**Background**

A rental firm hires out humanoid robots and light robot arms by the day, for fairs, trials and film sets. Its customers want them to handle cups, tools and boxes made for people. The firm needs a right-hand, five-finger robot hand that bolts to the robot's wrist. Hired units are knocked against tables, pulled at by visitors and handed back worn, and a unit in the workshop earns nothing.

**Goals**

- Each finger bends on its own. The thumb swings from beside the palm to face it, and meets the index finger pad on pad.
- Each fingertip presses with 5 N and the thumb with 15 N. Full force is needed for a quarter of the time at most.
- Every digit closes within 0.7 s without load.
- The hand holds a 2 kg tool for ten minutes.
- Contact force is sensed at every fingertip, up to the forces above.
- With the supply cut, a person can open the closed hand and free a trapped finger.
- A worn fingertip is changed on site in five minutes with one screwdriver.

**Constraints**

- 200 hands a year. This is a premium product: days lost matter more than the price, but cost still counts.
- At most 225 mm from the wrist face to the longest fingertip. The palm, thumb aside, is at most 95 mm wide and 40 mm thick.
- At most 650 g, with all drives and electronics inside the hand.
- The robot's wrist is flat and hollow. It has four M3 screws on 32 x 10 mm (32 across the palm), an 8 mm spigot at their centre, and a 3 mm pin 8 mm from it toward the thumb and 4.5 mm toward the palm side.
- The robot supplies 24 V and 48 W, which its stop circuit cuts, and speaks CAN. It takes four bare wire ends.
- Dry indoor use.

The designer's answer:

## What the forces ask of the drives

The hardest case is a slightly bent finger that presses with 5 N. The middle finger's pad is 100 mm from its knuckle. If the outer joints are coupled to the knuckle, they move the pad too, so its lever on the drive grows to about 143 mm: 5 N x 0.143 m = 0.72 N m. The thumb's lever is about 71 mm, so 15 N asks 1.07 N m. Both levers are estimates, to be tested.

A 2 kg tool puts about 5 N on each finger. At an assumed lever of 80 mm that is 0.4 N m, for ten minutes.

## Fifteen joints, but not fifteen motors

| Choice | Options | Decision |
|---|---|---|
| Motors | one per joint; one per digit and one for the thumb's swing | A 16 x 32.5 mm motor doesn't fit the fingers' outer segments, 24 to 29 mm long, and fifteen weigh 15 x 26.5 = 398 g. Six weigh 159 g. |
| Outer joints | tendons; rigid links | Tendons stretch and need tensioning between hires. Links don't. |
| Knuckle gear | worm; bevel pair | A self-locking worm holds without current, but traps a visitor's finger. The bevel pair drives back. |
| Thumb's bending motor | in the palm; in the thumb | In the palm it needs about 9 mm more length, which the limit allows, but its torque must cross the swivel. Six wires cross more easily. |

The knuckles stand 18.3 to 20 mm apart across the palm, so four 16 mm motors lie side by side, lengthwise in the palm. The swivel's motor lies across the palm below them.

## Getting 5 N and 15 N out of a 16 mm motor

All six drives use the same brushed gearmotor, the thumb's bend with a shorter shaft: 24 V, 216:1, 0.45 N m at a quarter's duty, 72 rpm without load.

| Axis | Needed, N m | Given, N m | Range | Time without load |
|---|---|---|---|---|
| Four knuckles | 0.72 | 0.45 x 2 x 0.80 = 0.72 | 90° | 90 / 216 = 0.42 s |
| Thumb bend | 1.07 | 0.45 x 3.3 x 0.73 = 1.08 | 70° | 70 / 131 = 0.53 s |
| Thumb swivel | none set | 0.72, about 8 N sideways at the pad | 90° | 0.42 s |

There is no reserve. The motor's figures are at the top of its class and have no data sheet behind them yet. A gearbox of 0.3 N m would leave the fingers about 3.3 N and the thumb 10 N. Before release a maker must guarantee the 0.45 N m, or the motor must change.

The bevel teeth are small, module 0.5 and 0.45, and carry about 135 N at a knuckle and 210 N at the thumb (estimates). They are stub teeth in case-hardened steel. At peak torque the thumb's flanks see about 1900 MPa, above the 1500 MPa or so that such steel endures, so their life must be worked out, and the teeth enlarged if it is short. Each pinion runs in its own bronze bush and floats on the motor's flatted shaft, which then takes torque only.

For a long grip the controller drops to 0.11 A: 0.11² x 80 ohm = 0.97 W of heat. Even without friction that holds 0.11 x 2.2 / 0.73 x 2 = 0.66 N m at a knuckle, against 0.4.

## Links that curl the finger

A crossed link runs from a fixed pin just beyond the knuckle's axis to the palm side of the next segment, and a second one does the same for the tip. Both pull in a grip, with 310 N at most (estimate). They are 1 mm thick. The eye is the weakest section: (4.0 - 2.8) x 1 = 1.2 mm², so 258 MPa, and I use spring steel. That is a mean: the eye's fatigue strength, with its notch effect and pressed bush, is still to be calculated.

The joints rock and stand still under load, so they run in greased bronze bushes. The knuckle's fixed pin passes through a notch in the first segment, and the notch's ends are the hard stops, 2° outside the working range. Each axis homes against its stop.

A small spring across each end joint, 1.4 N when straight, takes up the links' play. It doesn't open the finger; the motor does.

## A thumb that carries its own motor

The thumb's motor reaches back to the swivel axis, so no shaft can pass through there. The yoke is a C round the motor's tail, with one stub shaft below and one above. A trough under and behind the motor leads to the ring that carries the thumb.

## Fingertips that feel and come off

Each fingertip's rubber pad stands on a force-sensing film rated for 20 N, and is 0.3 mm free of the shell all round, so the film takes the whole load. The film ends in flat contacts, which meet spring contacts on the core as the tip slides on. One screw holds the tip.

## What each piece is made of

| Pieces | Material | Process and what it asks |
|---|---|---|
| Frame | aluminium 7075-T6 | milled from both sides |
| Wrist plate | aluminium 6061-T6 | milled; side threads tapped in a jig |
| Housings, swivel bracket, yoke | aluminium 7075-T6 | milled; rounded inside corners, bearing seats reamed in line |
| First cores | stainless steel 303 | sawn from bar, milled, slit |
| Middle and tip cores | aluminium 7075-T6 | turned, milled, slit |
| Shells and covers | PA12 | sintered and painted; twelve shapes at 200 hands a year don't pay for moulds |
| Lead clamp, grommet, wire clips | PA12 | sintered, left bare |
| Pads | NBR | pressed in two-plate moulds, so no undercuts |
| Bevel gears | 16MnCr5 | metal injection moulded, case-hardened, ground on their seats |
| Links | spring steel | laser cut, eyes reamed |
| Knuckle spacers | brass C260 | laser cut |
| Bushes | phosphor bronze | turned |
| Anchor pins | 42CrMo4 | turned from hardened and tempered bar |
| Opening springs | spring steel | coiled with initial tension |
| Board | FR4 | six layers |

The gears need four moulds, the tooling I am least sure of at this volume. Bought parts are the gearmotors, films, plugs, fingertip contacts, leads, silicone sleeves, hardened pins, spring pins, shims, screws, inserts and the tool lanyard, which lies loose in the box and isn't in the model.

## Wires across moving joints

Each sensor's lead lies in the cores' slots beside the links and passes the joints close to their axes, so its length hardly changes. The thumb's also crosses the swivel, unclipped and about 7 mm from the axis; its slack there has to be set. The thumb motor's six wires cross the swivel in a free loop between two clips, one on the yoke and one on the bracket, so they don't move at the motor or the plug. All six motor plugs are wired alike. The four wrist leads pass a clamp and a plastic liner.

## Building and mending it

1. Press in the bushes; pin links, springs, leads and cores into chains.
2. Screw the motor to each housing, drop in the pinion, set the finger between the lugs, and press in its shaft and anchor pin.
3. Slide the shells on from root to tip.
4. Build the thumb on its yoke and fit it into the bracket.
5. Screw wrist plate, fingers and bracket to the frame, then the board, the back cover and the palm cover. Bond the palm pad, home and test.

A damaged finger comes off as a unit: seven cover screws, two housing screws and two plugs. For the ring finger the little finger's sensor plug comes out too, as it stands over a housing screw.

## Check against the brief

| Target | Verdict |
|---|---|
| Fingers one by one; thumb meets index | one drive per finger: met. Pad contact at about 70° swivel, 15° thumb, 53° index: to be tested |
| 5 N and 15 N | to be tested; no reserve |
| Closed in 0.7 s | to be tested; 0.42 and 0.53 s at no-load speed |
| 2 kg for ten minutes | to be tested |
| Force sensed at each tip | film covers 20 N; accuracy to be tested |
| Opens by hand without supply | drives are back-drivable; force to be tested |
| Fingertip in five minutes | one screw, no soldering; to be timed |
| 225 mm long | met, 201.4 |
| Palm 95 x 40 mm | met, 86 x 35 with the pad's ribs |
| 650 g | 520 g estimated; to be weighed. All drives and the board lie inside |
| Wrist face | met: four M3 threads on 32 x 10 mm, an 8 mm bore at their centre, a 3 mm hole 8 mm toward the thumb and 4.5 mm toward the palm side |
| 24 V, 48 W, CAN | met: the bridges hold each motor to 0.235 A, so six draw 6 x 0.235 x 24 = 34 W at most; the electronics add 3.3 x 0.2 = 0.7 W. Four tinned ends: two for 24 V, two for CAN |
| Dry indoor use | met; no joint is sealed |
| Knocks and pulls | not shown; loads on teeth, stops and pins to be worked out |
| Cost | not costed; needs quotes for 200 a year |

When the stop circuit cuts the supply, a loaded grip drops what it holds, and a 2 kg tool can injure a foot. So a short bought lanyard, rated for a 2 kg tool, comes in the box with each hand, with an adjustable strap that holds it to the robot's forearm. The manual calls for it on every tool, and warns people to stand clear of heavy loads that can't be tied; the hand has no brake, so that a trapped finger comes free. For loads that can't be tied the hazard stays open: the firm must say whether it can bar them near people.

Trade-offs I accept:
- Palm down and nearly open, the weight of the outer segments beats the small spring, and a pad hangs about 3 mm low until it touches something.
- The gears' backlash stays in every digit.

Not accepted, but open: the swivel's wire loop still needs a flex test before release.

design.py (build123d, millimetres) builds the pieces and their assembly, and ends with product, the parts list, where each made piece names the folder of its shop programs. Part 1 of 3:

FILE: design.py
"""Five-finger robot hand (right): six gear motors, fifteen joints."""

import math
from bisect import bisect
from functools import cache
from itertools import accumulate

from build123d import *

# The hand's frame: z from the wrist face to the fingertips, x toward the thumb, the palm toward -y.
# A segment's frame: its joint at the origin, the hinge along x, the segment along z.

LIFT = 40  # height of the arm's flange; the leads hang below it

# ---- Digits
LEAN, SPLAY = -0.5, 2.5  # of the index finger, and between neighbours
FINGERS = {  # knuckle x, z, splay, kind of first segment, kind of outer segments
    "Index": (27, 90, LEAN, "finger", "finger"),
    "Middle": (7, 93, LEAN - SPLAY, "long", "finger"),
    "Ring": (-11.3, 89, LEAN - 2 * SPLAY, "finger", "finger"),
    "Little": (-29.7, 85, LEAN - 3 * SPLAY, "little", "little"),
}
FIRST_L = {"finger": 47, "long": 53, "little": 36, "thumb": 34}
MIDDLE_L = {"finger": 29, "little": 24}
TIP_L = {"finger": 26, "little": 24, "thumb": 33}
KNUCKLE_RANGE, THUMB_RANGE, SWIVEL_RANGE = 90, 70, 90
OVERRUN = 2  # from the controller's limit to the hard stop, at both ends of each driven joint
SWIVEL_AT = (25.6, -2, 24)  # where the axes of the swivel and of its motor meet
SWIVEL_POSE = 12
THUMB_CROSS, THUMB_RISE, THUMB_ROLL, THUMB_REACH = 5, 26.5, 20, 45

# ---- Cores
CORE_D, CORE_W = 11.5, 10
HUB_R, HUB_W, NECK_AT = 5, 6, 6.6
TONGUE_W, FORK_GAP, FORK_DEPTH = 7, 7.2, 6.6
CHEEK_R = {"middle": 5.2, "end": 4.4}  # by joint
SHOULDER_GAP = 0.3
SLOT_W, BRIDGE = 2, 0.9  # the slot is open at the back
SAW_R, HUB_BRIDGE, HUB_RUN_OUT = 20, 1.6, 12  # the slot is shallower where the hub's outline cuts into the bridge
SLOT_END = {"hub": 4.7, "tongue": 6.3, "tip": 7}
FLATS_FROM = {"finger": 18, "long": 18, "little": 18, "thumb": 12}
TIP_BODY, STEM_W, STEM_Y, STEM_R = 9.5, 5, (-0.8, 3.6), 1.5
STEM_END = {"finger": 19, "thumb": 25}
LEAD_WAY_D, LEAD_WAY_Y, GROMMET_BORE, TIP_GROMMET_L = 1.6, -3.1, 0.8, 3
# A bush's bore is its size before pressing, which closes it by 0.010 to 0.014; 0.03 to 0.06 of play is left on the m6 pins and shafts.
PIN_D, PIN_SEAT, PIN_BORE = 2.01, 2, 2.07  # oversize pins, tight in a 2 mm reamed hole
SHAFT_D, SHAFT_SEAT, SHAFT_BORE = 3, 2.98, 3.06
DOWELS = {"Knuckle shaft": (SHAFT_D, 16), "Swivel shaft": (SHAFT_D, 10), "Swivel pin": (SHAFT_D, 5), "Joint pin": (PIN_D, CORE_W), "Link pin": (PIN_D, 6)}
SHAFT_FROM = 7.5  # a knuckle shaft's end in the thick lug
BUSH_D, BUSH_GRIP, BUSH_LEAD = 3, 0.02, 0.15
NOTCH_PLAY, LEAD_IN, PIN_LEAD_IN = 0.2, 0.3, 0.15

# ---- Links: (y, z) of their pins from the joint
# At 70 degrees of knuckle the middle joint stands at 58 and the end joint at 47. The pad's lever on the drive is 143 mm at most on a finger
# and 71 on the thumb, so 5 N ask 0.72 N m and 15 N ask 1.07. It is 36 mm at least, so the peak torque pulls no link with more than 310 N.
KNUCKLE_ANCHOR, MIDDLE_ANCHOR = (0.8, 4.3), (1.2, 3.2)
LINK_PIN = {"middle": (-3.2, 3.3), "finger": (-3.1, 2.9), "thumb": (-3.3, 3.2)}
MIDDLE_RANGE, END_RANGE, THUMB_END_RANGE = 80, 67, 61
LINK_T, LINK_W, LINK_BELLY, EYE_R, EYE_D, LINK_PLAY = 1, 1.8, 3.2, 2, 2.8, 0.05  # widest in the middle, against buckling
EYE_FLANGE = (3.3, SLOT_W - LINK_T - 2 * LINK_PLAY)  # keeps the link at one wall of the slot, and leaves a lane for the sensor's lead
ANCHOR_D = 3  # the anchor pin's body; only its journal is as thin as the other pins
SPACER_R, SPACER_T, SPACER_HALF = 4.7, SLOT_W, 66  # fills the hub's slit while the shaft is pressed through
# The motor both closes and opens a digit. A spring across its end joint only takes up the links' play, to the side that bears in a grip.
# With its initial tension it pulls 1.4 N straight and 3.2 N closed: 1110 MPa in its hooks, 42% of the wire's strength.
SPRING_WIRE, SPRING_D, SPRING_COILS, SPRING_FREE, SPRING_L = 0.3, 1.8, 42, 15.4, 17
SPRING_TENSION = 0.5  # N, wound in
HOOK_PIN, TIP_HOOK, BACK_HOOK_Y = (1, 6), (2.3, -1.7), 3.8

# ---- Bevel pairs, measured from their apex
# Case-hardened and greased. At peak torque a knuckle's teeth carry 135 N, and the thumb's 210 N: 650 MPa at the root, 1900 on the flank.
PAIRS = {"knuckle": (0.5, 30, 15), "thumb": (0.45, 33, 10)}  # module, teeth of wheel and pinion; the swivel has a knuckle's pair
PRESSURE, ROOT_SLOPE, ADDENDUM, DEDENDUM, BACKLASH = 30, 15, 0.9, 1.1, 0.05  # stub teeth, their heights in modules
APEX_X, THUMB_APEX = 0.7, 1.6  # from the middle of the hub toward the wheel
WHEEL_R, WHEEL_T, WHEEL_BORE = 7.6, 2.9, 3.02
WHEEL_FRONT, SECTOR_FRONT = HUB_W / 2 - APEX_X, HUB_W / 2 - THUMB_APEX
WHEEL_BACK, SECTOR_BACK = WHEEL_FRONT + WHEEL_T, SECTOR_FRONT + WHEEL_T
PINION_R, PINION_FRONT, PINION_BACK, PINION_END, JOURNAL_D = 4.1, 5.15, 8.3, 11.9, 4.5
PINION_COLLAR = (3.5, 0.5)  # radius, thickness: the thumb's pinion is thinner than its journal, and bears on this
SECTOR, SECTOR_HUB_R = (-90, 18), 4.6  # the thumb's wheel keeps only the teeth that it uses
D_PLAY = 0.02  # the pinion floats on the motor's flatted shaft, which takes its torque and no side load
STUD_D, STUD_L, STUD_SINK, STUD_R, STUD_HALF, STUD_WAY = 1.5, 8, 0.3, 3, 36, 198  # spring pins through wheel, hub and spacer
SHIM_D, SHIM_T, END_PLAY = 6, 0.2, 0.1  # the shim behind each wheel is picked from 0.1 to 0.3 to set the backlash

# ---- Gear motor
MOTOR_D, CAN_D, CAP_D = 16, 15.6, 11
GEARBOX_L, CAN_L, CAP_L = 19, 11.5, 2
MOTOR_L, MOTOR_FACE = GEARBOX_L + CAN_L + CAP_L, 12.5
PILOT_D, PILOT_L, FACE_SCREW_R, FACE_THREAD = 6, 0.5, 6, 3.6
MOTOR_SHAFT_L, MOTOR_FLAT = {"knuckle": 7, "thumb": 4}, 1  # the thumb's ends in its pinion's blind bore
BLIND_FROM = MOTOR_FACE - MOTOR_SHAFT_L["thumb"] - END_PLAY
MOTOR_ROOM, CAP_SINK = MOTOR_D + 0.4, (3.4, 1.7)  # CAP_SINK: an open slot for an M1.6 cap head

# ---- Greased bronze bushes, as the joints only rock, and stand still under load: seat, bore, length, flange
FLANGE_T = 0.4
BUSHES = {
    "Knuckle bush": (4, SHAFT_BORE, 2.4, (5.4, FLANGE_T)),
    "Pinion bush": (PILOT_D, JOURNAL_D + 0.05, PINION_END - PINION_BACK - FLANGE_T, (7.4, FLANGE_T)),
    "Eye bush": (EYE_D, PIN_BORE, LINK_T, EYE_FLANGE),
}
BUSH_SEAT, THRUST_FACE = BUSHES["Knuckle bush"][0], WHEEL_BACK + SHIM_T + FLANGE_T

# ---- Knuckle housings
ANCHOR_LUG, GEAR_LUG = (HUB_W / 2 + END_PLAY + FLANGE_T, 8.2), (APEX_X + THRUST_FACE, 8.9)
LUG_R, ANCHOR_R = 5.2, 2.4
DECK_Z, SEAT_Z = -PINION_BACK - FLANGE_T, -MOTOR_FACE
HOUSING_FRONT, HOUSING_BACK, HOUSING_FOOT, SADDLE_Y, HOUSING_CORNER = -7.5, 9, -20, 4, 2.3
HOUSING_SCREWS = [(6.3, -10.6), (-6.5, -17.3)]
MILLED_R = 2  # inside corners
HOUSING_THREAD, BRACKET_THREAD = 3.7, 5.5  # depths of M2
COLLAR_R, COLLAR_Z, RING_T, COLLAR_SCREW_Y = 11.5, (SEAT_Z - 3, SEAT_Z + 0.8), 4, 9.8
COLLAR_SINK = (4, 1.7)  # open to both sides
THUMB_LEAD_WAY = (9.3, -2.6)

# ---- Swivel, measured from its apex
DRUM_R, BAND_Z, YOKE_TOP = 8, (4.6, 9), (14.3, 17.3)  # the band round the thumb motor's tail stands for its clamp
BAND_LUG, BAND_SLOT = (2.8, 10.8), (4.4, 1.5)  # the lug at the band's end (width, top) and its slot; both end above the pinion
YOKE_BACK, YOKE_RIGHT, YOKE_WEB, TAIL_ROOM = 11.3, 5, -1, 0.3
# The thumb hangs on a trough that runs under and behind its motor, as wide as the ring.
TROUGH_FRONT, TROUGH_RIM, TROUGH_ROUND = -4.6, 5.5, (6, 10.2)  # y; height over the thumb's line; where along it the lower and upper half turn round
SHAFT_DEPTH, SWIVEL_PIN_Z = 3, 15.2  # the lower shaft's depth in the yoke, and the upper pin's end
FOOT_Z, TOP_Z, TOP_BOSS_R, TOP_HALF = (-11.5, -THRUST_FACE), (YOKE_TOP[1] + END_PLAY + FLANGE_T, 20.3), 4.3, 2.8
STOP_BLOCK, STOP_FACE, STOP_R = (-5.4, 15), TOP_HALF + 0.2, 7  # two shoulders of the yoke meet the root of the top arm (x, z)
FOOT_RIGHT, FOOT_FRONT, FOOT_CORNER, UPRIGHT_X = 7, HOUSING_FRONT, 4, DECK_Z
BRACKET_SCREWS = [(-10.6, 17), (-10.6, -9.3), (4.8, -9.3)]

# ---- Service loop of the thumb motor's wires and its two clips, from the swivel's apex. Places: x, y, heading
LOOP_Z = 12.1  # the loop lies level, over the band's lug and under the swivel's stops
LOOP_BOW = [(-9.5, -12.2, 180), (-14, -9, 120)]  # as it lies at SWIVEL_POSE; it is free, and draws in as the thumb opposes
CLIP_EYES = {"yoke": (-2.7, -4.7, -60), "bracket": (-17, -4, 135)}
CLIP_PEGS = {"yoke": (-3.8, STOP_FACE, 90), "bracket": (SEAT_Z, -0.3, 0)}
CLIP_ARMS = {  # the yoke's stands on the band, and the bracket's has a lip round the upright's edge, so that neither turns on its peg
    "yoke": [(-3, STOP_FACE), (-6, STOP_FACE), (-6, -4.5), (-4.2, -6.4), (-3.3, -5.9), (-4.4, -4), (-4.4, 1.8), (-3, 1.8)],
    "bracket": [(SEAT_Z, 0.8), (-13.3, 0.8), (-16.7, -2.7), (-15.6, -3.8), (-11.5, -3.8), (-11.5, -TOP_HALF - END_PLAY), (SEAT_Z, -TOP_HALF - END_PLAY)],
}
CLIP_Z, CLIP_EYE_D, CLIP_EYE_L, CLIP_BORE, CLIP_SLIT = (BAND_Z[1], 13), 3.4, 2, 1.6, 0.5  # the bore is tight on the six wires
PEG_D, PEG_L, PEG_SEAT, PEG_DEPTH = 1.4, 2.2, 1.6, 2.5

# ---- Frame, wrist and board
FRAME_Y = (8.5, 11)
FRAME_TOP = -7.7  # from each knuckle
FRAME_RIGHT = [(25, 0), (25, 4), (30, 11.5), (33, 12.3), (33, 19), (22, 19), (22, 53), (33, 58), (35.9, 68)]
FRAME_LEFT = [(-36, 71), (-36.6, 63), (-32.5, 42), (-27, 27), (-20.3, 9), (-14, 2.3), (-14, 0)]
BAR_Z = (37.15, 39.15)  # a bar between the rows of sockets carries the palm cover's wall
FRAME_WINDOWS = [[(-13.4, 17), (11.3, 17), (11.3, BAR_Z[0]), (-20.5, BAR_Z[0]), (-20.5, 30)],
                 [(-20.5, BAR_Z[1]), (11.3, BAR_Z[1]), (11.3, 49.5), (0.5, 49.5), (0.5, 44.5), (-20.5, 44.5)]]
FRAME_RIB = [(-21.6, 63), (-26, 63), (-26, 28.5), (-19.6, 9.5), (-12.5, 2.3), (22, 2.3), (22, 55.8), (18.2, 55.8), (18.2, 13), (15.6, 11.3), (15.6, 7.9),
             (-16.2, 7.9), (-21.6, 26)]  # round the board
FRAME_CORNER, RIB_CORNER, RIB_Y, BOARD_BOSS_R = 2.2, 1.6, 13.8, 2
LEAD_CHANNEL = (2.4, 12.6, -20, -4)  # behind each housing: width, back, from and to
WRIST_X, WRIST_FRONT, WRIST_T, WRIST_PROUD = (-14, 25), -9.5, 7.5, 0.5  # the wrist face stands proud of the covers
WRIST_BOLTS, WRIST_CENTRE, WRIST_DOWEL, WRIST_PILOT, BOLT_THREAD = (32, 10), (5.5, -1), (13.5, -5.5), 8, 6
WRIST_EARS, EAR_FRONT = [(WRIST_X[0], -3.8, 15), (14.8, 23, 12.2)], -2.5  # x from, x to, top: they take a second row of screws
WRIST_SCREWS, EAR_SCREW, WRIST_THREAD = [(-3.5, 4.8), (14.5, 4.8), (18.7, 9.7)], (-6.4, 12.3), 8.4
LEAD_X, LEAD_PITCH, LEAD_D, LEAD_NOTCH, NOTCH_R = 5.5, 2, 1.5, (10.6, 4.2), 1.6
LEAD_END = (0.6, 2)  # stripped and tinned
LINER_WALL, LINER_FIT, LEAD_SQUEEZE = 1, 0.1, 0.35
CLAMP_Z, CLAMP_SIZE, CLAMP_SCREW_X = 10.1, (18, 3.8, 4.4), 6.5
BOARD_Y, BOARD_T = 11.8, 1
BOARD_OUTLINE = [(-15.5, 8.5), (14.6, 8.5), (14.6, 12.4), (17, 16.2), (17, 53), (14, 56), (14, 69), (-21, 69), (-21, 26)]
BOARD_SCREWS = [(-11.5, 11.8), (13.8, 24), (-17.5, 53), (10, 53)]
SOCKET_ROWS, SOCKET_COLUMNS = (41.2, 35.1), (-15, -4.7, 5.6)  # the middles of the sockets' bodies, which stand 0.6 clear of the bar
MOTOR_SOCKETS = dict(zip(("Little", "Ring", "Middle", "Swivel", "Thumb", "Index"), [(x, z) for z in SOCKET_ROWS for x in SOCKET_COLUMNS]))
SOCKET_TURNS = {name: 180 * SOCKET_ROWS.index(z) for name, (_, z) in MOTOR_SOCKETS.items()}  # the solder tails of both rows point away from the bar
SENSOR_SOCKETS = {"Little": (-16, 66), "Ring": (-8, 66), "Middle": (1, 66), "Index": (9, 66), "Thumb": (6, 46.6)}
HOST_SOCKET, HOST_SIZE = (4.5, 25.9), (12, 7.6, 5.5)
BACK_SCREWS, BACK_SEAT_Y = [(17.5, 63.5), (-29.3, 42.5), (25.2, 9.8)], 13.7

# ---- Shells. Rows: z, half width, depth to the palm side, depth to the back
SHELL_FROM, SHELL_GAP, SHELL_EDGE = 15.3, 1, 0.6
SHELL_FIT, TIP_FIT, TIP_PAD_FIT = 0.2, 0.25, 0.3  # a side: of a printed sleeve, of a fingertip's blind pockets, and round its pad
RUN_ROOM = 0.5  # from a shell or cover to the gear teeth or the link's bush that pass it
FULL = 2.7  # of a digit's section: 2 is an ellipse
CHAMFERS = {"knuckle": 0.15, "middle": (1.1, 1.1), "end": (0.72, 1.2), "thumb": (0.95, 0.5), "thumb end": (0.85, 0.62)}  # slopes before and after a joint
FIRST_SHELL = {"finger": (8.3, 8.05), "long": (8.3, 8.05), "little": (7.8, 7.3), "thumb": (10.6, 8.9)}  # half widths, root and end
MIDDLE_SHELL = {"finger": (7.9, 7.55), "little": (7.3, 6.9)}
WAIST, THUMB_WAIST, DEEPER = 0.1, 0.6, 0.3
TIP_ROWS = {
    "finger": [(0, 7.6, 7.8, 7.8), (8, 7.5, 7.7, 7.6), (14, 7.1, 7.1, 7.1), (19, 6.3, 6, 6.4)],
    "little": [(0, 6.9, 7.3, 7.3), (8, 6.6, 7.1, 7), (13, 6.1, 6.4, 6.6), (18, 5.3, 5.4, 6)],
    "thumb": [(0, 9.1, 9.2, 9.2), (10, 9, 9, 8.9), (18, 8.4, 8.1, 8), (24.5, 7.4, 6.7, 7)],
}
TIP_PADS = {  # start z, length, width, floor y, tilt, grooves
    "finger": (10.8, 14, 9.5, -5.2, 10, 7),
    "little": (10.8, 12.3, 8.2, -5, 11, 6),
    "thumb": (10.6, 19.3, 13.5, -5.8, 7, 7),
}
PAD_PROUD, RIB_H, PAD_FIT = 0.3, 0.35, 0.1
SENSOR_T, SENSOR_INSET = 0.3, 0.2  # the pad stands on the film alone and is free of the shell, so all its load is measured
CONTACT_W, CONTACT_FLOOR = 3.2, -2.75  # spring contacts that close as the tip shell slides on
SOCKET_Y, SOCKET_Z = (-2.2, STEM_Y[0]), (12.6, 15.4)
PLUG_Y, PLUG_Z = (CONTACT_FLOOR, STEM_Y[0] - TIP_FIT), (SOCKET_Z[1], 16.6)
TAIL_SLOT, FILM_HEEL = 10.7, 2.2  # a slot at the pad's heel passes the plug on the film's tail; the film begins beyond it
FIRST_SCREWS = {"finger": (0, 26), "long": (0, 26), "little": (0, 23), "thumb": (1.6, 18)}  # y, z
MIDDLE_SCREW_Z = {"finger": 16, "little": 13}
TIP_SCREW_Z = 16
HEAD_ROOM, HEAD_SINK, SHELL_GRIP = 3.5, 1.3, (1, 1.9)  # SHELL_GRIP: from the core to a screw's head, least and most
THUMB_ROWS = [(-40, 12.4, 12.8, 12.8), (-30, 13.4, 13.7, 13.7), (-18, 13.8, 13.8, 13.8), (-10, 13.2, 13.3, 13.2), (0, 11.5, 12, 11.6)]
THUMB_SCREW_TURN, THUMB_SCREW_SEAT = 23, 12.8  # toward the back; from the thumb's line
THUMB_HEEL = [(-16, -21), (-12.5, -25), (-5, -31.5), (8, -37.5), (16, -38.5)]  # (y, z) of the root shell's open end
THUMB_WALL, THUMB_SCREW_Z, THUMB_MOUTH = 1.2, COLLAR_Z[0] - RING_T / 2, (18.4, 12.4, 2.5)

# ---- Palm. Rows: z, x0, x1, y0, y1
PALM_ROWS = [
    (0, -20.5, 30, -14.5, 16), (5, -25, 34.5, -15, 16.8), (11, -28.2, 39, -15.5, 17.6), (20, -31.4, 41.2, -15.5, 18.4),
    (35, -36.2, 41.8, -15.2, 18.8), (50, -40, 42.2, -14.8, 18.8), (65, -42.4, 42.8, -14.3, 18.6), (76, -43, 42.7, -13.9, 17.8),
    (86, -41.8, 41.7, -13, 15.5), (93, -38.5, 39.8, -11.5, 13), (99, -34, 35.5, -10, 11), (106, -28, 29, -8.5, 9),
]
PALM_FULL, PALM_MID, WRIST_EDGE, COVER_WALL = (4.2, 4.5), 1, 4, 1.6
SEAM_Y, SEAM_GAP = 6.5, 0.3
CROWN_AT = (13, -19.2)  # centre of the arc of the knuckles
CROWN = [(102, -15.5), (106, -12), (112, -9.6), (118.5, -7), (122, -2), (122.4, 4), (119.5, 10), (112, 15.5), (102, 20)]  # radius, y
KNUCKLE_SLOT, SLOT_FLOOR, BACK_SLOT_FLOOR = 14, -6.2, 1
CROWN_BLEND, SLOT_EDGE, OPENING_EDGE = 3, 0.8, 0.6
OPENING = [(46, 71.5), (42, 69), (37, 66), (30, 64), (19.5, 60.5), (11.5, 54), (6.5, 45), (5.5, 35.5), (8, 24.5), (14, 17.8), (24, 15.2), (33, 15.3), (46, 15.5)]
OPENING_BACK = 13.4
BAFFLE, BAFFLE_Y = [(8, 51.5), (25.5, 52), (31.5, 64), (31, 68), (8, 62)], (-10.2, -8.4)  # hides the index motor
PAD_OUTLINE = [
    (-35.5, 67.5), (-33.8, 71.2), (-28, 73.8), (-19.5, 77), (-5.5, 81), (9.5, 83.2), (23, 82), (32.5, 79), (35.3, 74), (34, 68.6), (29.5, 66.5), (19.5, 63.5),
    (10, 56.5), (4, 46), (3, 35.5), (5.5, 24.5), (12, 16.2), (20.5, 13.2), (29, 13), (31.7, 10.5), (30, 5.8), (25, 4), (6.5, 3.8), (-15, 4.2), (-21, 6.8),
    (-25.5, 18), (-30, 33.5), (-33.5, 51), (-35, 61),
]
PAD_FLOOR, PALM_INSIDE, PALM_RIB_W = -11.5, -10, 1.1
PALM_RIBS = [
    [(-31.5, 67.5), (-11, 75.5), (10.5, 79), (32.5, 76)], [(-31.5, 62.5), (-11, 72), (10.5, 75.7), (31.5, 73.3)],
    [(-31, 57), (-11, 68), (10.5, 72.5), (29.5, 70.5)], [(-30.5, 50.5), (-11, 63.5), (11, 69.3), (26, 68)],
    [(-28, 48), (-27.5, 40.5), (-26.7, 33), (-25.5, 25.5)], [(-24, 52), (-24, 38.5), (-22.7, 25), (-19.8, 13)],
    [(-19, 55), (-20.5, 38.5), (-19.5, 22), (-16, 7)], [(-12.5, 59), (-17, 41.5), (-16.7, 23.5), (-12.5, 7)],
    [(-5, 62.5), (-12.5, 44.5), (-13.7, 25), (-9, 7)], [(3, 64.5), (-8.5, 47), (-10.5, 26.5), (-5.5, 7)],
    [(10.5, 65.5), (-3.5, 50), (-7.5, 28), (-2.3, 7)], [(17, 65.5), (1.5, 52.5), (-4.5, 32.5), (-1, 12.5)],
]
COVER_SCREWS, COVER_SEAT_Y, COVER_BOSS_D = [(-39.3, 72.5, 0), (38.5, 74, 0), (-25, 9.5, 4), (34, 9.5, 0)], -6.8, 5.2  # x, z, lean toward the thumb
COVER_HOLE, COVER_HEAD_ROOM = 2, 3.6  # ISO 273 coarse for M1.6, as the screws stand far apart in printed pieces
WALL_X, WALL_T, LAND_GAP = (-29, 3), 1.8, 0.1  # a wall, two posts and the knuckles' decks take a grip's load off the palm cover
VALLEY_RIBS, VALLEY_RIB = [((-14.3, 38.2), (-19.6, 79)), ((2.2, 38.2), (-1, 83))], (1.8, -4.8)  # between the motors: width, depth
CHANNEL_R, CHANNEL_X = (8.9, 10.2), (-21, 2)  # the cover's floor arches over the swivel's motor, under the pad
INSERT_D, INSERT_L = 2.6, 3  # M1.6 heat-set insert

LOW, HIGH = (Align.CENTER, Align.CENTER, Align.MIN), (Align.CENTER, Align.CENTER, Align.MAX)


# ---------------------------------------------------------------- places

def polar(radius, angle):
    return radius * math.cos(math.radians(angle)), radius * math.sin(math.radians(angle))


def knuckle_place(finger):
    x, z, splay = FINGERS[finger][:3]
    return Pos(x, 0, z) * Rot(0, splay, 0)


def along_y(x, y, z, way=1):
    """A place whose z points along +y (way 1) or -y."""
    return Pos(x, y, z) * Rot(-90 * way, 0, 0)


def along_x(x, y, z, way=1):
    return Pos(x, y, z) * Rot(0, 90 * way, 0)


def on_loop(x, y, heading):
    """A place in the plane of the service loop, whose z points along the heading."""
    return Pos(x, y, LOOP_Z) * Rot(0, 0, heading) * Rot(0, 90, 0)


def across(y):
    """The sketch plane (x, z) at y; its normal points to -y."""
    return Plane.XZ.offset(-y)


THUMB_LINE = Pos(0, 0, THUMB_CROSS) * Rot(0, 90 - THUMB_RISE, 0)  # in the swivel's frame; z runs along the thumb
THUMB_PLACE = THUMB_LINE * Pos(0, 0, THUMB_REACH) * Rot(0, 0, THUMB_ROLL - 90)


# ---------------------------------------------------------------- skins

def section(z, x0, x1, y0, y1, full, mid):
    """A rounded outline at height z, widest at y = mid. full: 2 an ellipse, 5 nearly square; (back, front)."""
    x, half, edges = (x0 + x1) / 2, (x1 - x0) / 2, []
    for deep, power in zip((y1 - mid, y0 - mid), full):
        turns = [k * math.pi / 400 for k in range(401)]
        rise = [math.sin(t) ** (2 / power) if 0 < k < 400 else 0 for k, t in enumerate(turns)]
        fine = [Vector(x + half * math.copysign(abs(math.cos(t)) ** (2 / power), math.cos(t)), mid + deep * r, z) for t, r in zip(turns, rise)]
        run = [0, *accumulate((b - a).length for a, b in zip(fine, fine[1:]))]
        spots = [(bisect(run, s := run[-1] * k / 12) - 1, s) for k in range(1, 12)]
        points = [fine[0], *(fine[i] + (fine[i + 1] - fine[i]) * ((s - run[i]) / (run[i + 1] - run[i])) for i, s in spots), fine[-1]]
        ways = [Vector(0, way * math.copysign(run[-1] / 12, deep), 0) for way in (1, -1)]
        edges.append(Edge.make_spline(points, ways, parameters=list(range(13)), scale=False))
    return Wire(edges)


def even(rows, count):
    """Rows at even steps, on curves that pass through the given ones and never overshoot them."""
    steps = [math.hypot(b[0] - a[0], max(abs(v - u) for u, v in zip(a[1:], b[1:]))) for a, b in zip(rows, rows[1:])]
    rates = [[(v - u) / h for u, v in zip(a, b)] for a, b, h in zip(rows, rows[1:], steps)]
    slopes = [rates[0], *([2 * p * q / (p + q) if p * q > 0 else 0 for p, q in zip(a, b)] for a, b in zip(rates, rates[1:])), rates[-1]]
    out = []
    for i in range(count):
        s, k = i * sum(steps) / (count - 1), 0
        while k < len(steps) - 1 and s > steps[k]:
            s, k = s - steps[k], k + 1
        t, h = s / steps[k], steps[k]
        out.append([(1 + 2 * t) * (1 - t) ** 2 * a + t * (1 - t) ** 2 * h * p + t * t * (3 - 2 * t) * b + t * t * (t - 1) * h * q
                    for a, b, p, q in zip(rows[k], rows[k + 1], slopes[k], slopes[k + 1])])
    return out


def skin(rows, full=(FULL, FULL), mid=0, count=7):
    return Solid.make_loft([section(*row, full, mid) for row in even(rows, count)])


def digit_rows(rows, grow=0):
    return [(z, -half - grow, half + grow, -front - grow, back + grow) for z, half, front, back in rows]


def sleeve_skin(start, end, halves, waist=WAIST):
    root, tip = halves
    rows = [(start, root), ((start + end) / 2, (root + tip) / 2 - waist - (root - tip) / 8), (end, tip)]
    return skin(digit_rows([(z, half, half + DEEPER, half + DEEPER) for z, half in rows]), count=5)


@cache
def tip_skin(kind, grow=0):
    rows = digit_rows(TIP_ROWS[kind], grow)
    z, *sides = rows[-1]
    dome = [(z + (TIP_L[kind] + grow - z) * math.sqrt(1 - f * f), *(f * side for side in sides)) for f in (0.9, 0.8, 0.7, 0.6, 0.5, 0.4, 0.3, 0.2, 0.1)]
    return skin(rows + dome, (2.5, 2.5), count=18)


@cache
def palm_skin(grow=0):
    rows = [(z, x0 - grow, x1 + grow, y0 - grow, y1 + grow) for z, x0, x1, y0, y1 in PALM_ROWS]
    if grow:
        return skin(rows, PALM_FULL, PALM_MID, 20)
    with BuildPart() as palm:
        add(skin(rows, PALM_FULL, PALM_MID, 20))
        fillet(palm.edges().group_by(Axis.Z)[0], WRIST_EDGE)
    return palm.part


def crown(profile):
    """All that lies inside a profile (radius, y) swept along the arc of the knuckles."""
    x, z = CROWN_AT
    with BuildPart() as body:
        with BuildSketch(Plane.XY.offset(z)):
            with BuildLine():
                points = [(x + radius, y) for radius, y in profile]
                Spline(*points)
                Polyline(points[0], (points[0][0], -30), (x, -30), (x, 30), (points[-1][0], 30), points[-1])
            make_face()
        revolve(axis=Axis((x, 0, z), (0, -1, 0)), revolution_arc=180)
    return body.part


# ---------------------------------------------------------------- shells and pads

def end_line(joint_z, slope, way, reach=9.5):
    """A shell's end from back to palm side: square behind the joint, chamfered before it. way: 1 beyond the joint, -1 short of it."""
    land = 0.35
    return [(reach, joint_z + way * SHELL_GAP), (-(SHELL_GAP - land) / slope, joint_z + way * SHELL_GAP), (-reach, joint_z + way * (land + reach * slope))]


def between(start, end):
    """The room between two shell ends, each a line of points (y, z) from back to palm side."""
    with BuildPart() as room:
        with BuildSketch(Plane.YZ):
            with BuildLine():
                for line in (start, end):
                    if len(line) == 3:
                        FilletPolyline(*line, radius=2.5)
                    else:
                        Spline(*line)
                Line(start[0], end[0])
                Line(start[-1], end[-1])
            make_face()
        extrude(amount=20, both=True)
    return room.part


def rim(part, kind=GeomType.BSPLINE):
    """The edges where a curved skin meets its cut ends."""
    faces = part.faces().filter_by(kind)
    edges = [edge for face in faces for edge in face.edges()]
    return [edge for edge in edges if sum(edge.is_same(other) for other in edges) == 1]


def core_section(grow=0):
    with BuildSketch() as outline:
        Circle(CORE_D / 2 + grow)
        Rectangle(CORE_W + 2 * grow, 2 * CORE_D, mode=Mode.INTERSECT)
    return outline.sketch


def sunk_screw(place, hole=1.8, head_room=HEAD_ROOM):
    """Room for an M1.6 pan-head screw whose head bears at place."""
    with BuildPart() as room:
        with Locations(place):
            Cylinder(head_room / 2, 6, align=LOW)
            Cylinder(hole / 2, 3.5, align=HIGH)
    return room.part


def side_screws(z, half, y=0):
    grip = min(max(half - HEAD_SINK - CORE_W / 2, SHELL_GRIP[0]), SHELL_GRIP[1])
    return [along_x(way * (CORE_W / 2 + grip), y, z, way) for way in (1, -1)]


def first_screws(kind):
    root, tip = FIRST_SHELL[kind]
    y, z = FIRST_SCREWS[kind]
    return side_screws(z, round((root + tip) / 2 - WAIST, 1), y=y)


def middle_screws(kind):
    return side_screws(MIDDLE_SCREW_Z[kind], round(sum(MIDDLE_SHELL[kind]) / 2, 1))


def tip_screw(kind):
    return along_y(0, min(round(TIP_ROWS[kind][2][3] - HEAD_SINK - 0.2, 1), STEM_Y[1] + SHELL_GRIP[1]), TIP_SCREW_Z)


def thumb_screws():
    return [Rot(0, 0, way * THUMB_SCREW_TURN) * along_x(way * THUMB_SCREW_SEAT, 0, THUMB_SCREW_Z, way) for way in (1, -1)]


@cache
def first_shell(kind):
    length, thumb = FIRST_L[kind], kind == "thumb"
    lean = CHAMFERS["knuckle"]
    reach = 12 if thumb else 9.5
    start = end_line(0, CHAMFERS["thumb"][1], 1, reach) if thumb else [(10, SHELL_FROM), (0, SHELL_FROM), (-10, SHELL_FROM + 10 * lean)]
    with BuildPart() as shell:
        add(sleeve_skin(0 if thumb else SHELL_FROM - 1, length, FIRST_SHELL[kind], THUMB_WAIST if thumb else WAIST))
        add(between(start, end_line(length, CHAMFERS["thumb end" if thumb else "middle"][0], -1, reach)), mode=Mode.INTERSECT)
        fillet(rim(shell.part), SHELL_EDGE)
        extrude(core_section(SHELL_FIT), length, mode=Mode.SUBTRACT)
        Cylinder(CORE_D / 2 + SHELL_FIT, FLATS_FROM[kind], align=LOW, mode=Mode.SUBTRACT)
        if thumb:  # room for the lugs, and for their legs when it is bent
            add(cross_hole(0, 0, 2 * LUG_R + 0.6, -GEAR_LUG[1] - 0.3, ANCHOR_LUG[1] + 0.3), mode=Mode.SUBTRACT)
            with BuildSketch(Plane.YZ.offset(-SLOT_W / 2 - RUN_ROOM)):
                Circle(math.hypot(*KNUCKLE_ANCHOR) + ANCHOR_R + 0.3)
                with Locations((-ANCHOR_D, 0)):
                    Rectangle(CORE_D, 2 * CORE_D, align=(Align.MAX, Align.CENTER), mode=Mode.SUBTRACT)
            extrude(amount=RUN_ROOM + SLOT_W / 2 + ANCHOR_LUG[1] + 0.3, mode=Mode.SUBTRACT)
            with Locations(Rot(-THUMB_RANGE - OVERRUN, 0, 0) * Pos(-GEAR_LUG[1] - 0.3, 0, 0)):
                Box(GEAR_LUG[1] + ANCHOR_LUG[1] + 0.6, 2 * LUG_R + 0.4, -DECK_Z, align=(Align.MIN, Align.CENTER, Align.MAX), mode=Mode.SUBTRACT)
        for place in first_screws(kind):
            add(sunk_screw(place), mode=Mode.SUBTRACT)
    return shell.part


@cache
def middle_shell(kind):
    length = MIDDLE_L[kind]
    with BuildPart() as shell:
        add(sleeve_skin(0, length, MIDDLE_SHELL[kind]))
        add(between(end_line(0, CHAMFERS["middle"][1], 1), end_line(length, CHAMFERS["end"][0], -1)), mode=Mode.INTERSECT)
        fillet(rim(shell.part), SHELL_EDGE)
        extrude(core_section(SHELL_FIT), length, mode=Mode.SUBTRACT)
        Cylinder(CHEEK_R["middle"] + 0.25, CORE_W + 2 * SHELL_FIT, rotation=(0, 90, 0), mode=Mode.SUBTRACT)  # room for the cheeks
        with Locations(Pos(0, 0, length) * Rot(END_RANGE + OVERRUN, 0, 0)):  # room for the tip's core when it is bent
            Cylinder(CORE_D / 2 + 0.1, TIP_BODY, align=LOW, mode=Mode.SUBTRACT)
        for place in middle_screws(kind):
            add(sunk_screw(place), mode=Mode.SUBTRACT)
    return shell.part


def pad_place(kind):
    """The back of a tip pad: y runs to the tip, z out of the shell."""
    start, _, _, floor, tilt, _ = TIP_PADS[kind]
    return Pos(0, floor, start) * Rot(90 - tilt, 0, 0)


def pad_outline(kind, grow=0):
    _, length, width, *_ = TIP_PADS[kind]
    half, heel, waist = width / 2, 0.32 * width, 0.45 * length
    with BuildSketch() as outline:
        with Locations((0, waist)):
            Ellipse(half + grow, length - waist + grow)
            Rectangle(2 * width, length, align=(Align.CENTER, Align.MAX), mode=Mode.SUBTRACT)
            Rectangle(width + 2 * grow, waist + grow, align=(Align.CENTER, Align.MAX))
        fillet(outline.vertices().group_by(Axis.Y)[0], heel + grow)
    return outline.sketch


def sensor_place(kind):
    return pad_place(kind) * Pos(0, 0, -SENSOR_T)


@cache
def tip_shell(kind):
    slope = CHAMFERS["thumb end" if kind == "thumb" else "end"][1]
    stem_end = STEM_END.get(kind, STEM_END["finger"])
    with BuildPart() as shell:
        add(tip_skin(kind))
        add(between(end_line(0, slope, 1, 12), [(20, 50), (-20, 50)]), mode=Mode.INTERSECT)
        fillet([edge for edge in rim(shell.part) if edge.center().Z < TIP_BODY + 2], SHELL_EDGE)
        extrude(core_section(TIP_FIT), TIP_BODY, mode=Mode.SUBTRACT)
        wide, high = STEM_W + 2 * TIP_FIT, STEM_Y[1] - STEM_Y[0] + 2 * TIP_FIT
        with Locations((0, sum(STEM_Y) / 2, 0)):
            Box(wide, high, stem_end + 2 * TIP_FIT, align=LOW, mode=Mode.SUBTRACT)
            Box(wide, high + STEM_R + 0.6, TIP_BODY + STEM_R - 0.4, align=LOW, mode=Mode.SUBTRACT)  # room for its root
        Cylinder(CHEEK_R["end"] + TIP_FIT, CORE_W + 2 * TIP_FIT, rotation=(0, 90, 0), mode=Mode.SUBTRACT)  # room for the cheeks
        extrude(sensor_place(kind) * pad_outline(kind, TIP_PAD_FIT), 6, mode=Mode.SUBTRACT)
        wide, below = CONTACT_W + 2 * TIP_FIT, (Align.CENTER, Align.MAX, Align.MIN)
        with Locations((0, STEM_Y[0], 0)):  # room for the contacts and the lead, and the slot to the pad's pocket
            Box(wide, STEM_Y[0] - CONTACT_FLOOR, PLUG_Z[1], align=below, mode=Mode.SUBTRACT)
            Box(LEAD_WAY_D, STEM_Y[0] - LEAD_WAY_Y + LEAD_WAY_D / 2, TAIL_SLOT, align=below, mode=Mode.SUBTRACT)
            with Locations((0, 0, TAIL_SLOT)):
                Box(wide, STEM_Y[0] - TIP_PADS[kind][3], PLUG_Z[1] - PLUG_Z[0] + 2 * TIP_FIT, align=below, mode=Mode.SUBTRACT)
        add(sunk_screw(tip_screw(kind)), mode=Mode.SUBTRACT)
    return shell.part


@cache
def tip_pad(kind):
    _, length, width, _, _, count = TIP_PADS[kind]
    back, pitch = pad_place(kind).inverse(), length / (count + 1.5)
    with BuildSketch() as grooves:  # arcs that bow toward the joint
        with Locations(*[(0, (k + 1) * pitch + width) for k in range(count)]):
            with Locations(Rot(0, 0, -90)):
                with BuildLine(mode=Mode.PRIVATE) as bow:
                    CenterArc((0, 0), width, -40, 80)
                SlotArc(bow.wire(), 0.3 * pitch)
    with BuildPart() as groove:
        extrude(grooves.sketch, 8)
        add(back * tip_skin(kind, PAD_PROUD), mode=Mode.SUBTRACT)
    with BuildPart() as pad:
        extrude(pad_outline(kind), 7)
        add(back * tip_skin(kind, PAD_PROUD + RIB_H), mode=Mode.INTERSECT)
        add(groove.part, mode=Mode.SUBTRACT)
    return pad.part


@cache
def make_thumb_root_shell():
    slope = CHAMFERS["thumb"][0]
    inner = [(z, *(size - THUMB_WALL for size in sizes)) for z, *sizes in THUMB_ROWS]
    with BuildPart() as room:
        add(skin(digit_rows(inner)))
        add(between([(20, -45), (-20, -45)], end_line(-1.6 * THUMB_WALL, slope, -1, 16)), mode=Mode.INTERSECT)
        with Locations((0, 0, COLLAR_Z[1])):  # a band that fits the housing's collar and the yoke's ring
            Cylinder(20, COLLAR_Z[1] - COLLAR_Z[0] + RING_T, align=HIGH, mode=Mode.SUBTRACT)
            Cylinder(COLLAR_R + SHELL_FIT, COLLAR_Z[1] - COLLAR_Z[0] + RING_T, align=HIGH)
        with Locations(*[seat * Pos(0, 0, -0.9) for seat in thumb_screws()]):  # a boss round each screw's head
            Cylinder(COVER_BOSS_D / 2, 2 * THUMB_WALL, align=LOW, mode=Mode.SUBTRACT)
    with BuildPart() as shell:
        add(skin(digit_rows(THUMB_ROWS)))
        add(between(THUMB_HEEL[::-1], end_line(0, slope, -1, 16)), mode=Mode.INTERSECT)
        fillet([edge for edge in rim(shell.part) if edge.center().Z > COLLAR_Z[0]], 2 * SHELL_EDGE)
        add(room.part, mode=Mode.SUBTRACT)
        with Locations((0, 0, COLLAR_Z[0] - RING_T)):  # room for the yoke's trough
            Cylinder(COLLAR_R + TIP_FIT, THUMB_REACH, align=HIGH, mode=Mode.SUBTRACT)
        with BuildSketch(Plane.XY.offset(DECK_Z)):
            with Locations(((ANCHOR_LUG[1] - GEAR_LUG[1]) / 2, 0)):
                RectangleRounded(*THUMB_MOUTH)
        extrude(amount=-DECK_Z, mode=Mode.SUBTRACT)
        extrude(Plane.XY.offset(COLLAR_Z[1]) * deck_outline(-1, 0.3), DECK_Z - COLLAR_Z[1] + 0.2, mode=Mode.SUBTRACT)
        add(cross_hole(0, 0, 2 * (WHEEL_R + RUN_ROOM), -GEAR_LUG[0], -HUB_W / 2 + RUN_ROOM), mode=Mode.SUBTRACT)  # room for the wheel
        Cylinder(SHAFT_D / 2 + 0.3, 30, rotation=(0, 90, 0), mode=Mode.SUBTRACT)  # lets the shaft in
        for place in thumb_screws():
            add(sunk_screw(place), mode=Mode.SUBTRACT)
    return shell.part


def deck_outline(side, grow=0):
    """A knuckle housing seen along its motor. side: 1 has the wheel toward +x."""
    back = HOUSING_BACK if side > 0 else -HOUSING_FRONT
    with BuildSketch() as outline:
        with Locations((side * (GEAR_LUG[1] - ANCHOR_LUG[1]) / 2, (back + HOUSING_FRONT) / 2)):
            Rectangle(GEAR_LUG[1] + ANCHOR_LUG[1] + 2 * grow, back - HOUSING_FRONT + 2 * grow)
        fillet([v for v in outline.vertices() if side < 0 or v.Y < 0], HOUSING_CORNER - 0.3 + grow)
    return outline.sketch


# ---------------------------------------------------------------- palm

def in_palm(finger, x, z):
    point = (knuckle_place(finger) * Pos(x, 0, z)).position
    return point.X, point.Z


def frame_top(grow=0):
    """The frame's upper edge, which follows the knuckles."""
    corners = [in_palm(finger, x, FRAME_TOP + grow) for finger in FINGERS for x in (GEAR_LUG[1], -ANCHOR_LUG[1])]
    return [corners[k] for k in (0, 1, 2, 3, 5, 7)]


def wrist_outline(back, grow=0):
    with BuildSketch() as outline:
        with Locations((WRIST_X[0] - grow, WRIST_FRONT - grow)):
            Rectangle(WRIST_X[1] - WRIST_X[0] + 2 * grow, back - WRIST_FRONT + 2 * grow, align=Align.MIN)
        fillet(outline.vertices().group_by(Axis.Y)[0], 3 + grow)
    return outline.sketch


def palm_pad_outline(grow=0):
    with BuildSketch() as outline:
        with BuildLine():
            curve = Edge.make_spline([Vector(*p) for p in PAD_OUTLINE], periodic=True)
            steps = [k / 96 for k in range(96)]
            Spline(*[curve @ u + (curve % u).rotate(Axis.Z, 90) * grow for u in steps], periodic=True)
        make_face()
    return outline.sketch


def cover_screws():
    """The seat of each cover screw's head; z points out of the palm."""
    return [Pos(x, COVER_SEAT_Y, z) * Rot(0, 0, -lean) * Rot(90, 0, 0) for x, z, lean in COVER_SCREWS]


def cover_joints():
    """Where the covers' bosses meet."""
    return [seat * Pos(0, 0, COVER_SEAT_Y - SEAM_Y) for seat in cover_screws()]


def channel(radius, grow=0):
    return cross_hole(*SWIVEL_AT[1:], 2 * (radius + grow), CHANNEL_X[0] - grow, CHANNEL_X[1] + grow)

def housing_pocket(x0=-ANCHOR_LUG[1] - 0.3, x1=GEAR_LUG[1] + 0.3):
    with BuildSketch() as side:
        Polygon((HOUSING_FRONT - LAND_GAP, SEAT_Z - 2), (SADDLE_Y - MILLED_R, SEAT_Z - 2), (SADDLE_Y - MILLED_R, HOUSING_FOOT - 1), (FRAME_Y[1] + 0.3, HOUSING_FOOT - 1),
                (FRAME_Y[1] + 0.3, -3), (7, 5.6), (SEAM_Y, 7), (-0.6, 7), (-LUG_R - 0.4, 2.5), (-LUG_R - 0.4, DECK_Z + 1.6), (HOUSING_FRONT + 0.3, DECK_Z + 0.3),
                (HOUSING_FRONT - LAND_GAP, DECK_Z + 0.3), align=None)
    return slab(side.sketch, x0, x1)


def finger_slot(floor, back=25):
    with BuildPart() as way:
        with BuildSketch(across(back)):
            with Locations((0, floor + 20)):
                SlotOverall(40, KNUCKLE_SLOT, rotation=90)
        extrude(amount=back + 25)
    return way.part


@cache
def palm_body():
    """The palm's outside, with the thumb's opening."""
    with BuildPart() as body:
        add(palm_skin())
        add(crown(CROWN), mode=Mode.INTERSECT)
        fillet(rim(body.part, GeomType.REVOLUTION), CROWN_BLEND)
        with BuildSketch(across(OPENING_BACK)):
            with BuildLine():
                Spline(*OPENING)
                Line(OPENING[0], OPENING[-1])
            make_face()
        extrude(amount=40, mode=Mode.SUBTRACT)
        fillet([edge for edge in body.edges(Select.NEW) if edge.center().Y < 0], OPENING_EDGE)
    return body.part


def palm_shell(slot_floor):
    """The hollow body that a cover is cut from."""
    with BuildPart() as room:
        add(palm_skin(-COVER_WALL))
        with Locations(along_y(CROWN_AT[0], PALM_INSIDE, CROWN_AT[1])):
            Cylinder(CROWN[0][0], 40, align=LOW, mode=Mode.INTERSECT)
        split(bisect_by=Plane.XY.offset(2))
        with Locations(*[joint * Pos(0, 0, -INSERT_L - 1.5) for joint in cover_joints()]):
            Cylinder(COVER_BOSS_D / 2, 31, align=LOW, mode=Mode.SUBTRACT)
        with Locations(*[along_y(x, FRAME_Y[1], z) for x, z in BACK_SCREWS]):
            Cylinder(COVER_BOSS_D / 2, 12, align=LOW, mode=Mode.SUBTRACT)
    with BuildPart() as pocket:  # round one knuckle
        add(housing_pocket())
        if slot_floor > SLOT_FLOOR:
            add(finger_slot(SLOT_FLOOR, WHEEL_R + 0.6))
        with Locations(along_x(HUB_W / 2, 0, 0)):
            Cylinder(WHEEL_R + RUN_ROOM, GEAR_LUG[0] - HUB_W / 2, align=LOW)
        with BuildSketch(Plane.XY.offset(SEAT_Z)):
            SlotCenterPoint((APEX_X, 1.5), (APEX_X, 3), MOTOR_ROOM + 0.1)
        extrude(amount=-MOTOR_L)
        wide, back, low, high = LEAD_CHANNEL
        with Locations((0.5, FRAME_Y[0], low)):
            Box(wide, back - FRAME_Y[0], high - low, align=(Align.CENTER, Align.MIN, Align.MIN))
    with BuildPart() as shell:
        add(palm_body())
        for finger in FINGERS:
            add(knuckle_place(finger) * finger_slot(slot_floor), mode=Mode.SUBTRACT)
            fillet(shell.edges(Select.NEW), SLOT_EDGE)
        add(room.part, mode=Mode.SUBTRACT)
        for finger in FINGERS:
            add(knuckle_place(finger) * pocket.part, mode=Mode.SUBTRACT)
        for finger in ("Ring", "Little"):  # these stand too close to their neighbours for a wall between the pockets
            add(knuckle_place(finger) * housing_pocket(GEAR_LUG[1] - 1, GEAR_LUG[1] + 2), mode=Mode.SUBTRACT)
        extrude(Plane.XY.offset(-1) * wrist_outline(FRAME_Y[1], SHELL_FIT), 4, mode=Mode.SUBTRACT)
    return shell.part


def cover_half(way):
    """The palm (-1) or back (1) half of the palm shell; the halves meet on their bosses and leave a fine seam."""
    with BuildPart() as half:
        with Locations(along_y(0, SEAM_Y + way * SEAM_GAP / 2, 50, way)):
            Box(120, 130, 30, align=LOW)
        add(palm_shell(SLOT_FLOOR if way < 0 else BACK_SLOT_FLOOR), mode=Mode.INTERSECT)
        with Locations(*cover_joints()):
            Cylinder(2, 1, align=LOW if way < 0 else HIGH)
    return half.part


@cache
def make_palm_cover():
    with BuildPart() as cover:
        add(cover_half(-1))
        with BuildSketch(across(BAFFLE_Y[1])):
            Polygon(*BAFFLE, align=None)
        extrude(amount=BAFFLE_Y[1] - BAFFLE_Y[0])
        with BuildSketch(across(FRAME_Y[0] - LAND_GAP)):  # the wall that stands on the frame's bar
            with Locations((WALL_X[0], sum(BAR_Z) / 2)):
                Rectangle(WALL_X[1] - WALL_X[0], WALL_T, align=(Align.MIN, Align.CENTER))
        extrude(amount=FRAME_Y[0] - PALM_INSIDE)
        with BuildSketch(across(EAR_FRONT - LAND_GAP)):  # the posts that stand on the wrist plate's ears
            with Locations(*[((x0 + x1) / 2, top - 0.4) for x0, x1, top in WRIST_EARS]):
                Rectangle(7, 2 * WALL_T, align=(Align.CENTER, Align.MAX))
        extrude(amount=EAR_FRONT - PALM_INSIDE)
        with BuildSketch(across(VALLEY_RIB[1])):
            for start, end in VALLEY_RIBS:
                SlotCenterPoint((Vector(*start) + Vector(*end)) / 2, end, VALLEY_RIB[0])
        extrude(amount=VALLEY_RIB[1] - PALM_INSIDE + LAND_GAP)
        for finger, wider in (("Middle", 0.3), ("Ring", 2), ("Little", 2)):
            add(knuckle_place(finger) * housing_pocket(x1=GEAR_LUG[1] + wider), mode=Mode.SUBTRACT)
        extrude(across(PAD_FLOOR) * palm_pad_outline(PAD_FIT), 8, mode=Mode.SUBTRACT)
        add(split(channel(CHANNEL_R[1]), across(PALM_INSIDE - LAND_GAP), Keep.TOP, mode=Mode.PRIVATE))
        add(cross_hole(*SWIVEL_AT[1:], 2 * CHANNEL_R[0], CHANNEL_X[0] + 1, SWIVEL_AT[0] - MOTOR_FACE), mode=Mode.SUBTRACT)
        with Locations(*cover_screws()):
            Cylinder(COVER_HEAD_ROOM / 2, 12, align=LOW, mode=Mode.SUBTRACT)
            Cylinder(COVER_HOLE / 2, SEAM_Y - COVER_SEAT_Y + 0.5, align=HIGH, mode=Mode.SUBTRACT)
    return cover.part


@cache
def make_back_cover():
    with BuildPart() as cover:
        add(cover_half(1))
        with BuildSketch(across(FRAME_Y[1] + 0.3)):  # room for the frame between the knuckles
            top = frame_top(0.5)[1:-1]
            Polygon((top[0][0], 66), *top, (top[-1][0] - 4, top[-1][1] - 1.5), (top[-1][0] - 4, 66), align=None)
        extrude(amount=FRAME_Y[1] - SEAM_Y + 0.3, mode=Mode.SUBTRACT)
        with Locations(*cover_joints()):
            Cylinder(INSERT_D / 2, INSERT_L + 0.8, align=HIGH, mode=Mode.SUBTRACT)
        for x, z in BACK_SCREWS:
            add(sunk_screw(along_y(x, BACK_SEAT_Y, z), COVER_HOLE, COVER_HEAD_ROOM), mode=Mode.SUBTRACT)
    return cover.part


def rib_outline(points):
    """A strip with round ends along a curve."""
    middle, half = Edge.make_spline([Vector(*p) for p in points]), PALM_RIB_W / 2
    left, right = ([middle @ (k / 8) + (middle % (k / 8)).rotate(Axis.Z, turn) * half for k in range(9)] for turn in (90, -90))
    with BuildSketch() as strip:
        with BuildLine():
            Spline(*right)
            ThreePointArc(right[-1], middle @ 1 + (middle % 1) * half, left[-1])
            Spline(*left[::-1])
            ThreePointArc(left[0], middle @ 0 - (middle % 0) * half, right[0])
        make_face()
    return strip.sketch


@cache
def make_palm_pad():
    with BuildSketch(across(PAD_FLOOR - 0.2)) as strips:
        for points in PALM_RIBS:
            add(rib_outline(points))
    with BuildPart() as ribs:
        extrude(strips.sketch, 8)
        add(palm_skin(PAD_PROUD + 0.5), mode=Mode.INTERSECT)
    with BuildPart() as pad:
        extrude(across(PAD_FLOOR) * palm_pad_outline(), 8)
        add(palm_skin(PAD_PROUD), mode=Mode.INTERSECT)
        add(ribs.part)
        add(channel(CHANNEL_R[1], PAD_FIT), mode=Mode.SUBTRACT)
    return pad.part


# ---------------------------------------------------------------- cores and links

def cross_hole(y, z, diameter, x0=-10, x1=10):
    return along_x(x0, y, z) * Solid.make_cylinder(diameter / 2, x1 - x0)


def lead_in(place, diameter, size=LEAD_IN):
    """The chamfer at a bore's mouth; place points out of the bore."""
    return place * Pos(0, 0, -size) * Solid.make_cone(diameter / 2, diameter / 2 + size, size)


def pin_seat(y, z, width):
    """A pin's reamed hole, chamfered on the flank that it is pressed in from."""
    with BuildPart() as seat:
        add(cross_hole(y, z, PIN_SEAT))
        add(lead_in(along_x(width / 2, y, z), PIN_SEAT, PIN_LEAD_IN))
    return seat.part


def back_hook(length):
    """(y, z) of the pin that holds the spring's near end, in the core before an end joint."""
    span = SPRING_L - HOOK_PIN[0] - 2 * SPRING_WIRE
    return BACK_HOOK_Y, length + TIP_HOOK[1] - math.sqrt(span ** 2 - (BACK_HOOK_Y - TIP_HOOK[0]) ** 2)


def bush_seat():
    with BuildPart() as seat:
        add(cross_hole(0, 0, BUSH_D))
        add([lead_in(along_x(way * TONGUE_W / 2, 0, 0, way), BUSH_D) for way in (1, -1)])
    return seat.part


def slab(sketch, x0, x1):
    """A side view (y, z) drawn out from x0 to x1."""
    with BuildPart() as body:
        extrude(Plane.YZ.offset(min(x0, x1)) * sketch, abs(x1 - x0), dir=(1, 0, 0))
    return body.part


def slot(end, length=None):
    """What the slitting saw takes: a cut into the joint end and, for a link's whole length, one along the back."""
    with BuildSketch() as cut:
        with Locations((0, SLOT_END[end] - SAW_R)):
            Circle(SAW_R)
        if length:
            start = HUB_RUN_OUT if end == "hub" else -SAW_R
            with Locations((HUB_BRIDGE - CORE_D / 2, -SAW_R), (BRIDGE - CORE_D / 2, start)):
                Rectangle(2 * CORE_D, length + 2 * SAW_R, align=Align.MIN)
            with Locations((BRIDGE - CORE_D / 2 + SAW_R, start)):
                Circle(SAW_R)
    return slab(cut.sketch, -SLOT_W / 2, SLOT_W / 2)


def fork(length, joint):
    """What is cut away to leave two cheeks round the joint at z = length."""
    with BuildSketch() as ends:
        with Locations((0, length)):
            Rectangle(2 * CORE_D, CORE_D, align=(Align.CENTER, Align.MIN))
            Circle(CHEEK_R[joint], mode=Mode.SUBTRACT)
            with Locations((-CORE_D, 0), (CORE_D, 0)):
                Rectangle(2 * (CORE_D - CHEEK_R[joint]), 2 * FORK_DEPTH)
    with BuildPart() as cut:
        with Locations((0, 0, length - FORK_DEPTH)):
            Box(FORK_GAP, 2 * CORE_D, 2 * CORE_D, align=LOW)
        add(slab(ends.sketch, -CORE_D, CORE_D))
        add(pin_seat(0, length, CORE_W))
        if joint == "middle":
            add(pin_seat(MIDDLE_ANCHOR[0], length + MIDDLE_ANCHOR[1], CORE_W))
        else:
            add(cross_hole(*back_hook(length), HOOK_PIN[0]))
    return cut.part


def flats(width, z0, z1):
    with BuildPart() as cut:
        with Locations(*[(way * (width + CORE_D) / 2, 0, z0) for way in (1, -1)]):
            Box(CORE_D, 2 * CORE_D, z1 - z0, align=LOW)
    return cut.part


def notch(anchor, diameter, swing):
    """The way of an anchor pin through a core that swings so far; its ends are the hard stops."""
    radius, start, half = math.hypot(*anchor), math.degrees(math.atan2(anchor[1], anchor[0])), (diameter + NOTCH_PLAY) / 2
    beyond = OVERRUN - math.degrees(NOTCH_PLAY / 2 / radius)
    first, middle, last = (polar(radius, start - turn) for turn in (-beyond, swing / 2, swing + beyond))
    with BuildSketch() as way:
        with BuildLine(mode=Mode.PRIVATE) as arc:
            ThreePointArc(first, middle, last)
        SlotArc(arc.wire(), 2 * half)
        Polygon((first[0], first[1] + half), first, middle, last, (last[0], last[1] - half), (CORE_D, last[1] - half), (CORE_D, first[1] + half), align=None)
    return way.sketch


def stud_points():
    return [polar(STUD_R, STUD_WAY + way * STUD_HALF) for way in (1, -1)]


@cache
def first_core(kind):
    length, side = FIRST_L[kind], -1 if kind == "thumb" else 1
    joint = "end" if kind == "thumb" else "middle"
    with BuildSketch() as hub:
        Circle(HUB_R)
        Rectangle(2 * HUB_R, NECK_AT, align=(Align.CENTER, Align.MIN))
        with Locations((0, NECK_AT)):
            Rectangle(2 * CORE_D, length + CORE_D, align=(Align.CENTER, Align.MIN))
    with BuildPart() as core:
        with Locations((0, 0, -HUB_R - 1)):
            Cylinder(CORE_D / 2, length + HUB_R + CHEEK_R[joint] + 2, align=LOW)
        add(slab(hub.sketch, -CORE_D, CORE_D), mode=Mode.INTERSECT)
        for way in (1, -1):  # the hub's faces run out into the neck at 45 degrees
            with BuildSketch(Plane.XZ):
                Polygon(*[(way * x, z) for x, z in ((HUB_W / 2, -CORE_D), (HUB_W / 2, NECK_AT), (HUB_W / 2 + 5, NECK_AT + 5), (HUB_W / 2 + 5, -CORE_D))][::-way], align=None)
            extrude(amount=CORE_D, both=True, mode=Mode.SUBTRACT)
        add(flats(CORE_W, FLATS_FROM[kind], length + CORE_D), mode=Mode.SUBTRACT)
        add(fork(length, joint), mode=Mode.SUBTRACT)
        add(slot("hub", length), mode=Mode.SUBTRACT)
        add(slab(notch(KNUCKLE_ANCHOR, ANCHOR_D, THUMB_RANGE if kind == "thumb" else KNUCKLE_RANGE), 0, -side * CORE_D), mode=Mode.SUBTRACT)
        add(cross_hole(0, 0, SHAFT_SEAT), mode=Mode.SUBTRACT)
        add(lead_in(along_x(side * HUB_W / 2, 0, 0, side), SHAFT_SEAT), mode=Mode.SUBTRACT)
        for y, z in stud_points():
            add(cross_hole(y, z, STUD_D), mode=Mode.SUBTRACT)
        add(cross_hole(*FIRST_SCREWS[kind], 1.6), mode=Mode.SUBTRACT)  # M1.6
    return core.part


def ball_rod(end):
    with BuildPart() as rod:
        with BuildSketch(Plane.XZ):
            with BuildLine():
                RadiusArc((0, -CORE_D / 2), (CORE_D / 2, 0), -CORE_D / 2)
                Polyline((CORE_D / 2, 0), (CORE_D / 2, end), (0, end), (0, -CORE_D / 2))
            make_face()
        revolve(axis=Axis.Z)
    return rod.part


@cache
def middle_core(kind):
    length = MIDDLE_L[kind]
    with BuildPart() as core:
        add(ball_rod(length + CORE_D / 2))
        add(flats(CORE_W, 0, length + CORE_D), mode=Mode.SUBTRACT)
        add(flats(TONGUE_W, -CORE_D, CHEEK_R["middle"] + SHOULDER_GAP), mode=Mode.SUBTRACT)
        add(fork(length, "end"), mode=Mode.SUBTRACT)
        add(slot("tongue", length), mode=Mode.SUBTRACT)
        add(slab(notch(MIDDLE_ANCHOR, PIN_SEAT, MIDDLE_RANGE + OVERRUN), -CORE_D, CORE_D), mode=Mode.SUBTRACT)
        add(bush_seat(), mode=Mode.SUBTRACT)
        add(pin_seat(*LINK_PIN["middle"], TONGUE_W), mode=Mode.SUBTRACT)
        add(cross_hole(0, MIDDLE_SCREW_Z[kind], 1.6), mode=Mode.SUBTRACT)  # M1.6
    return core.part
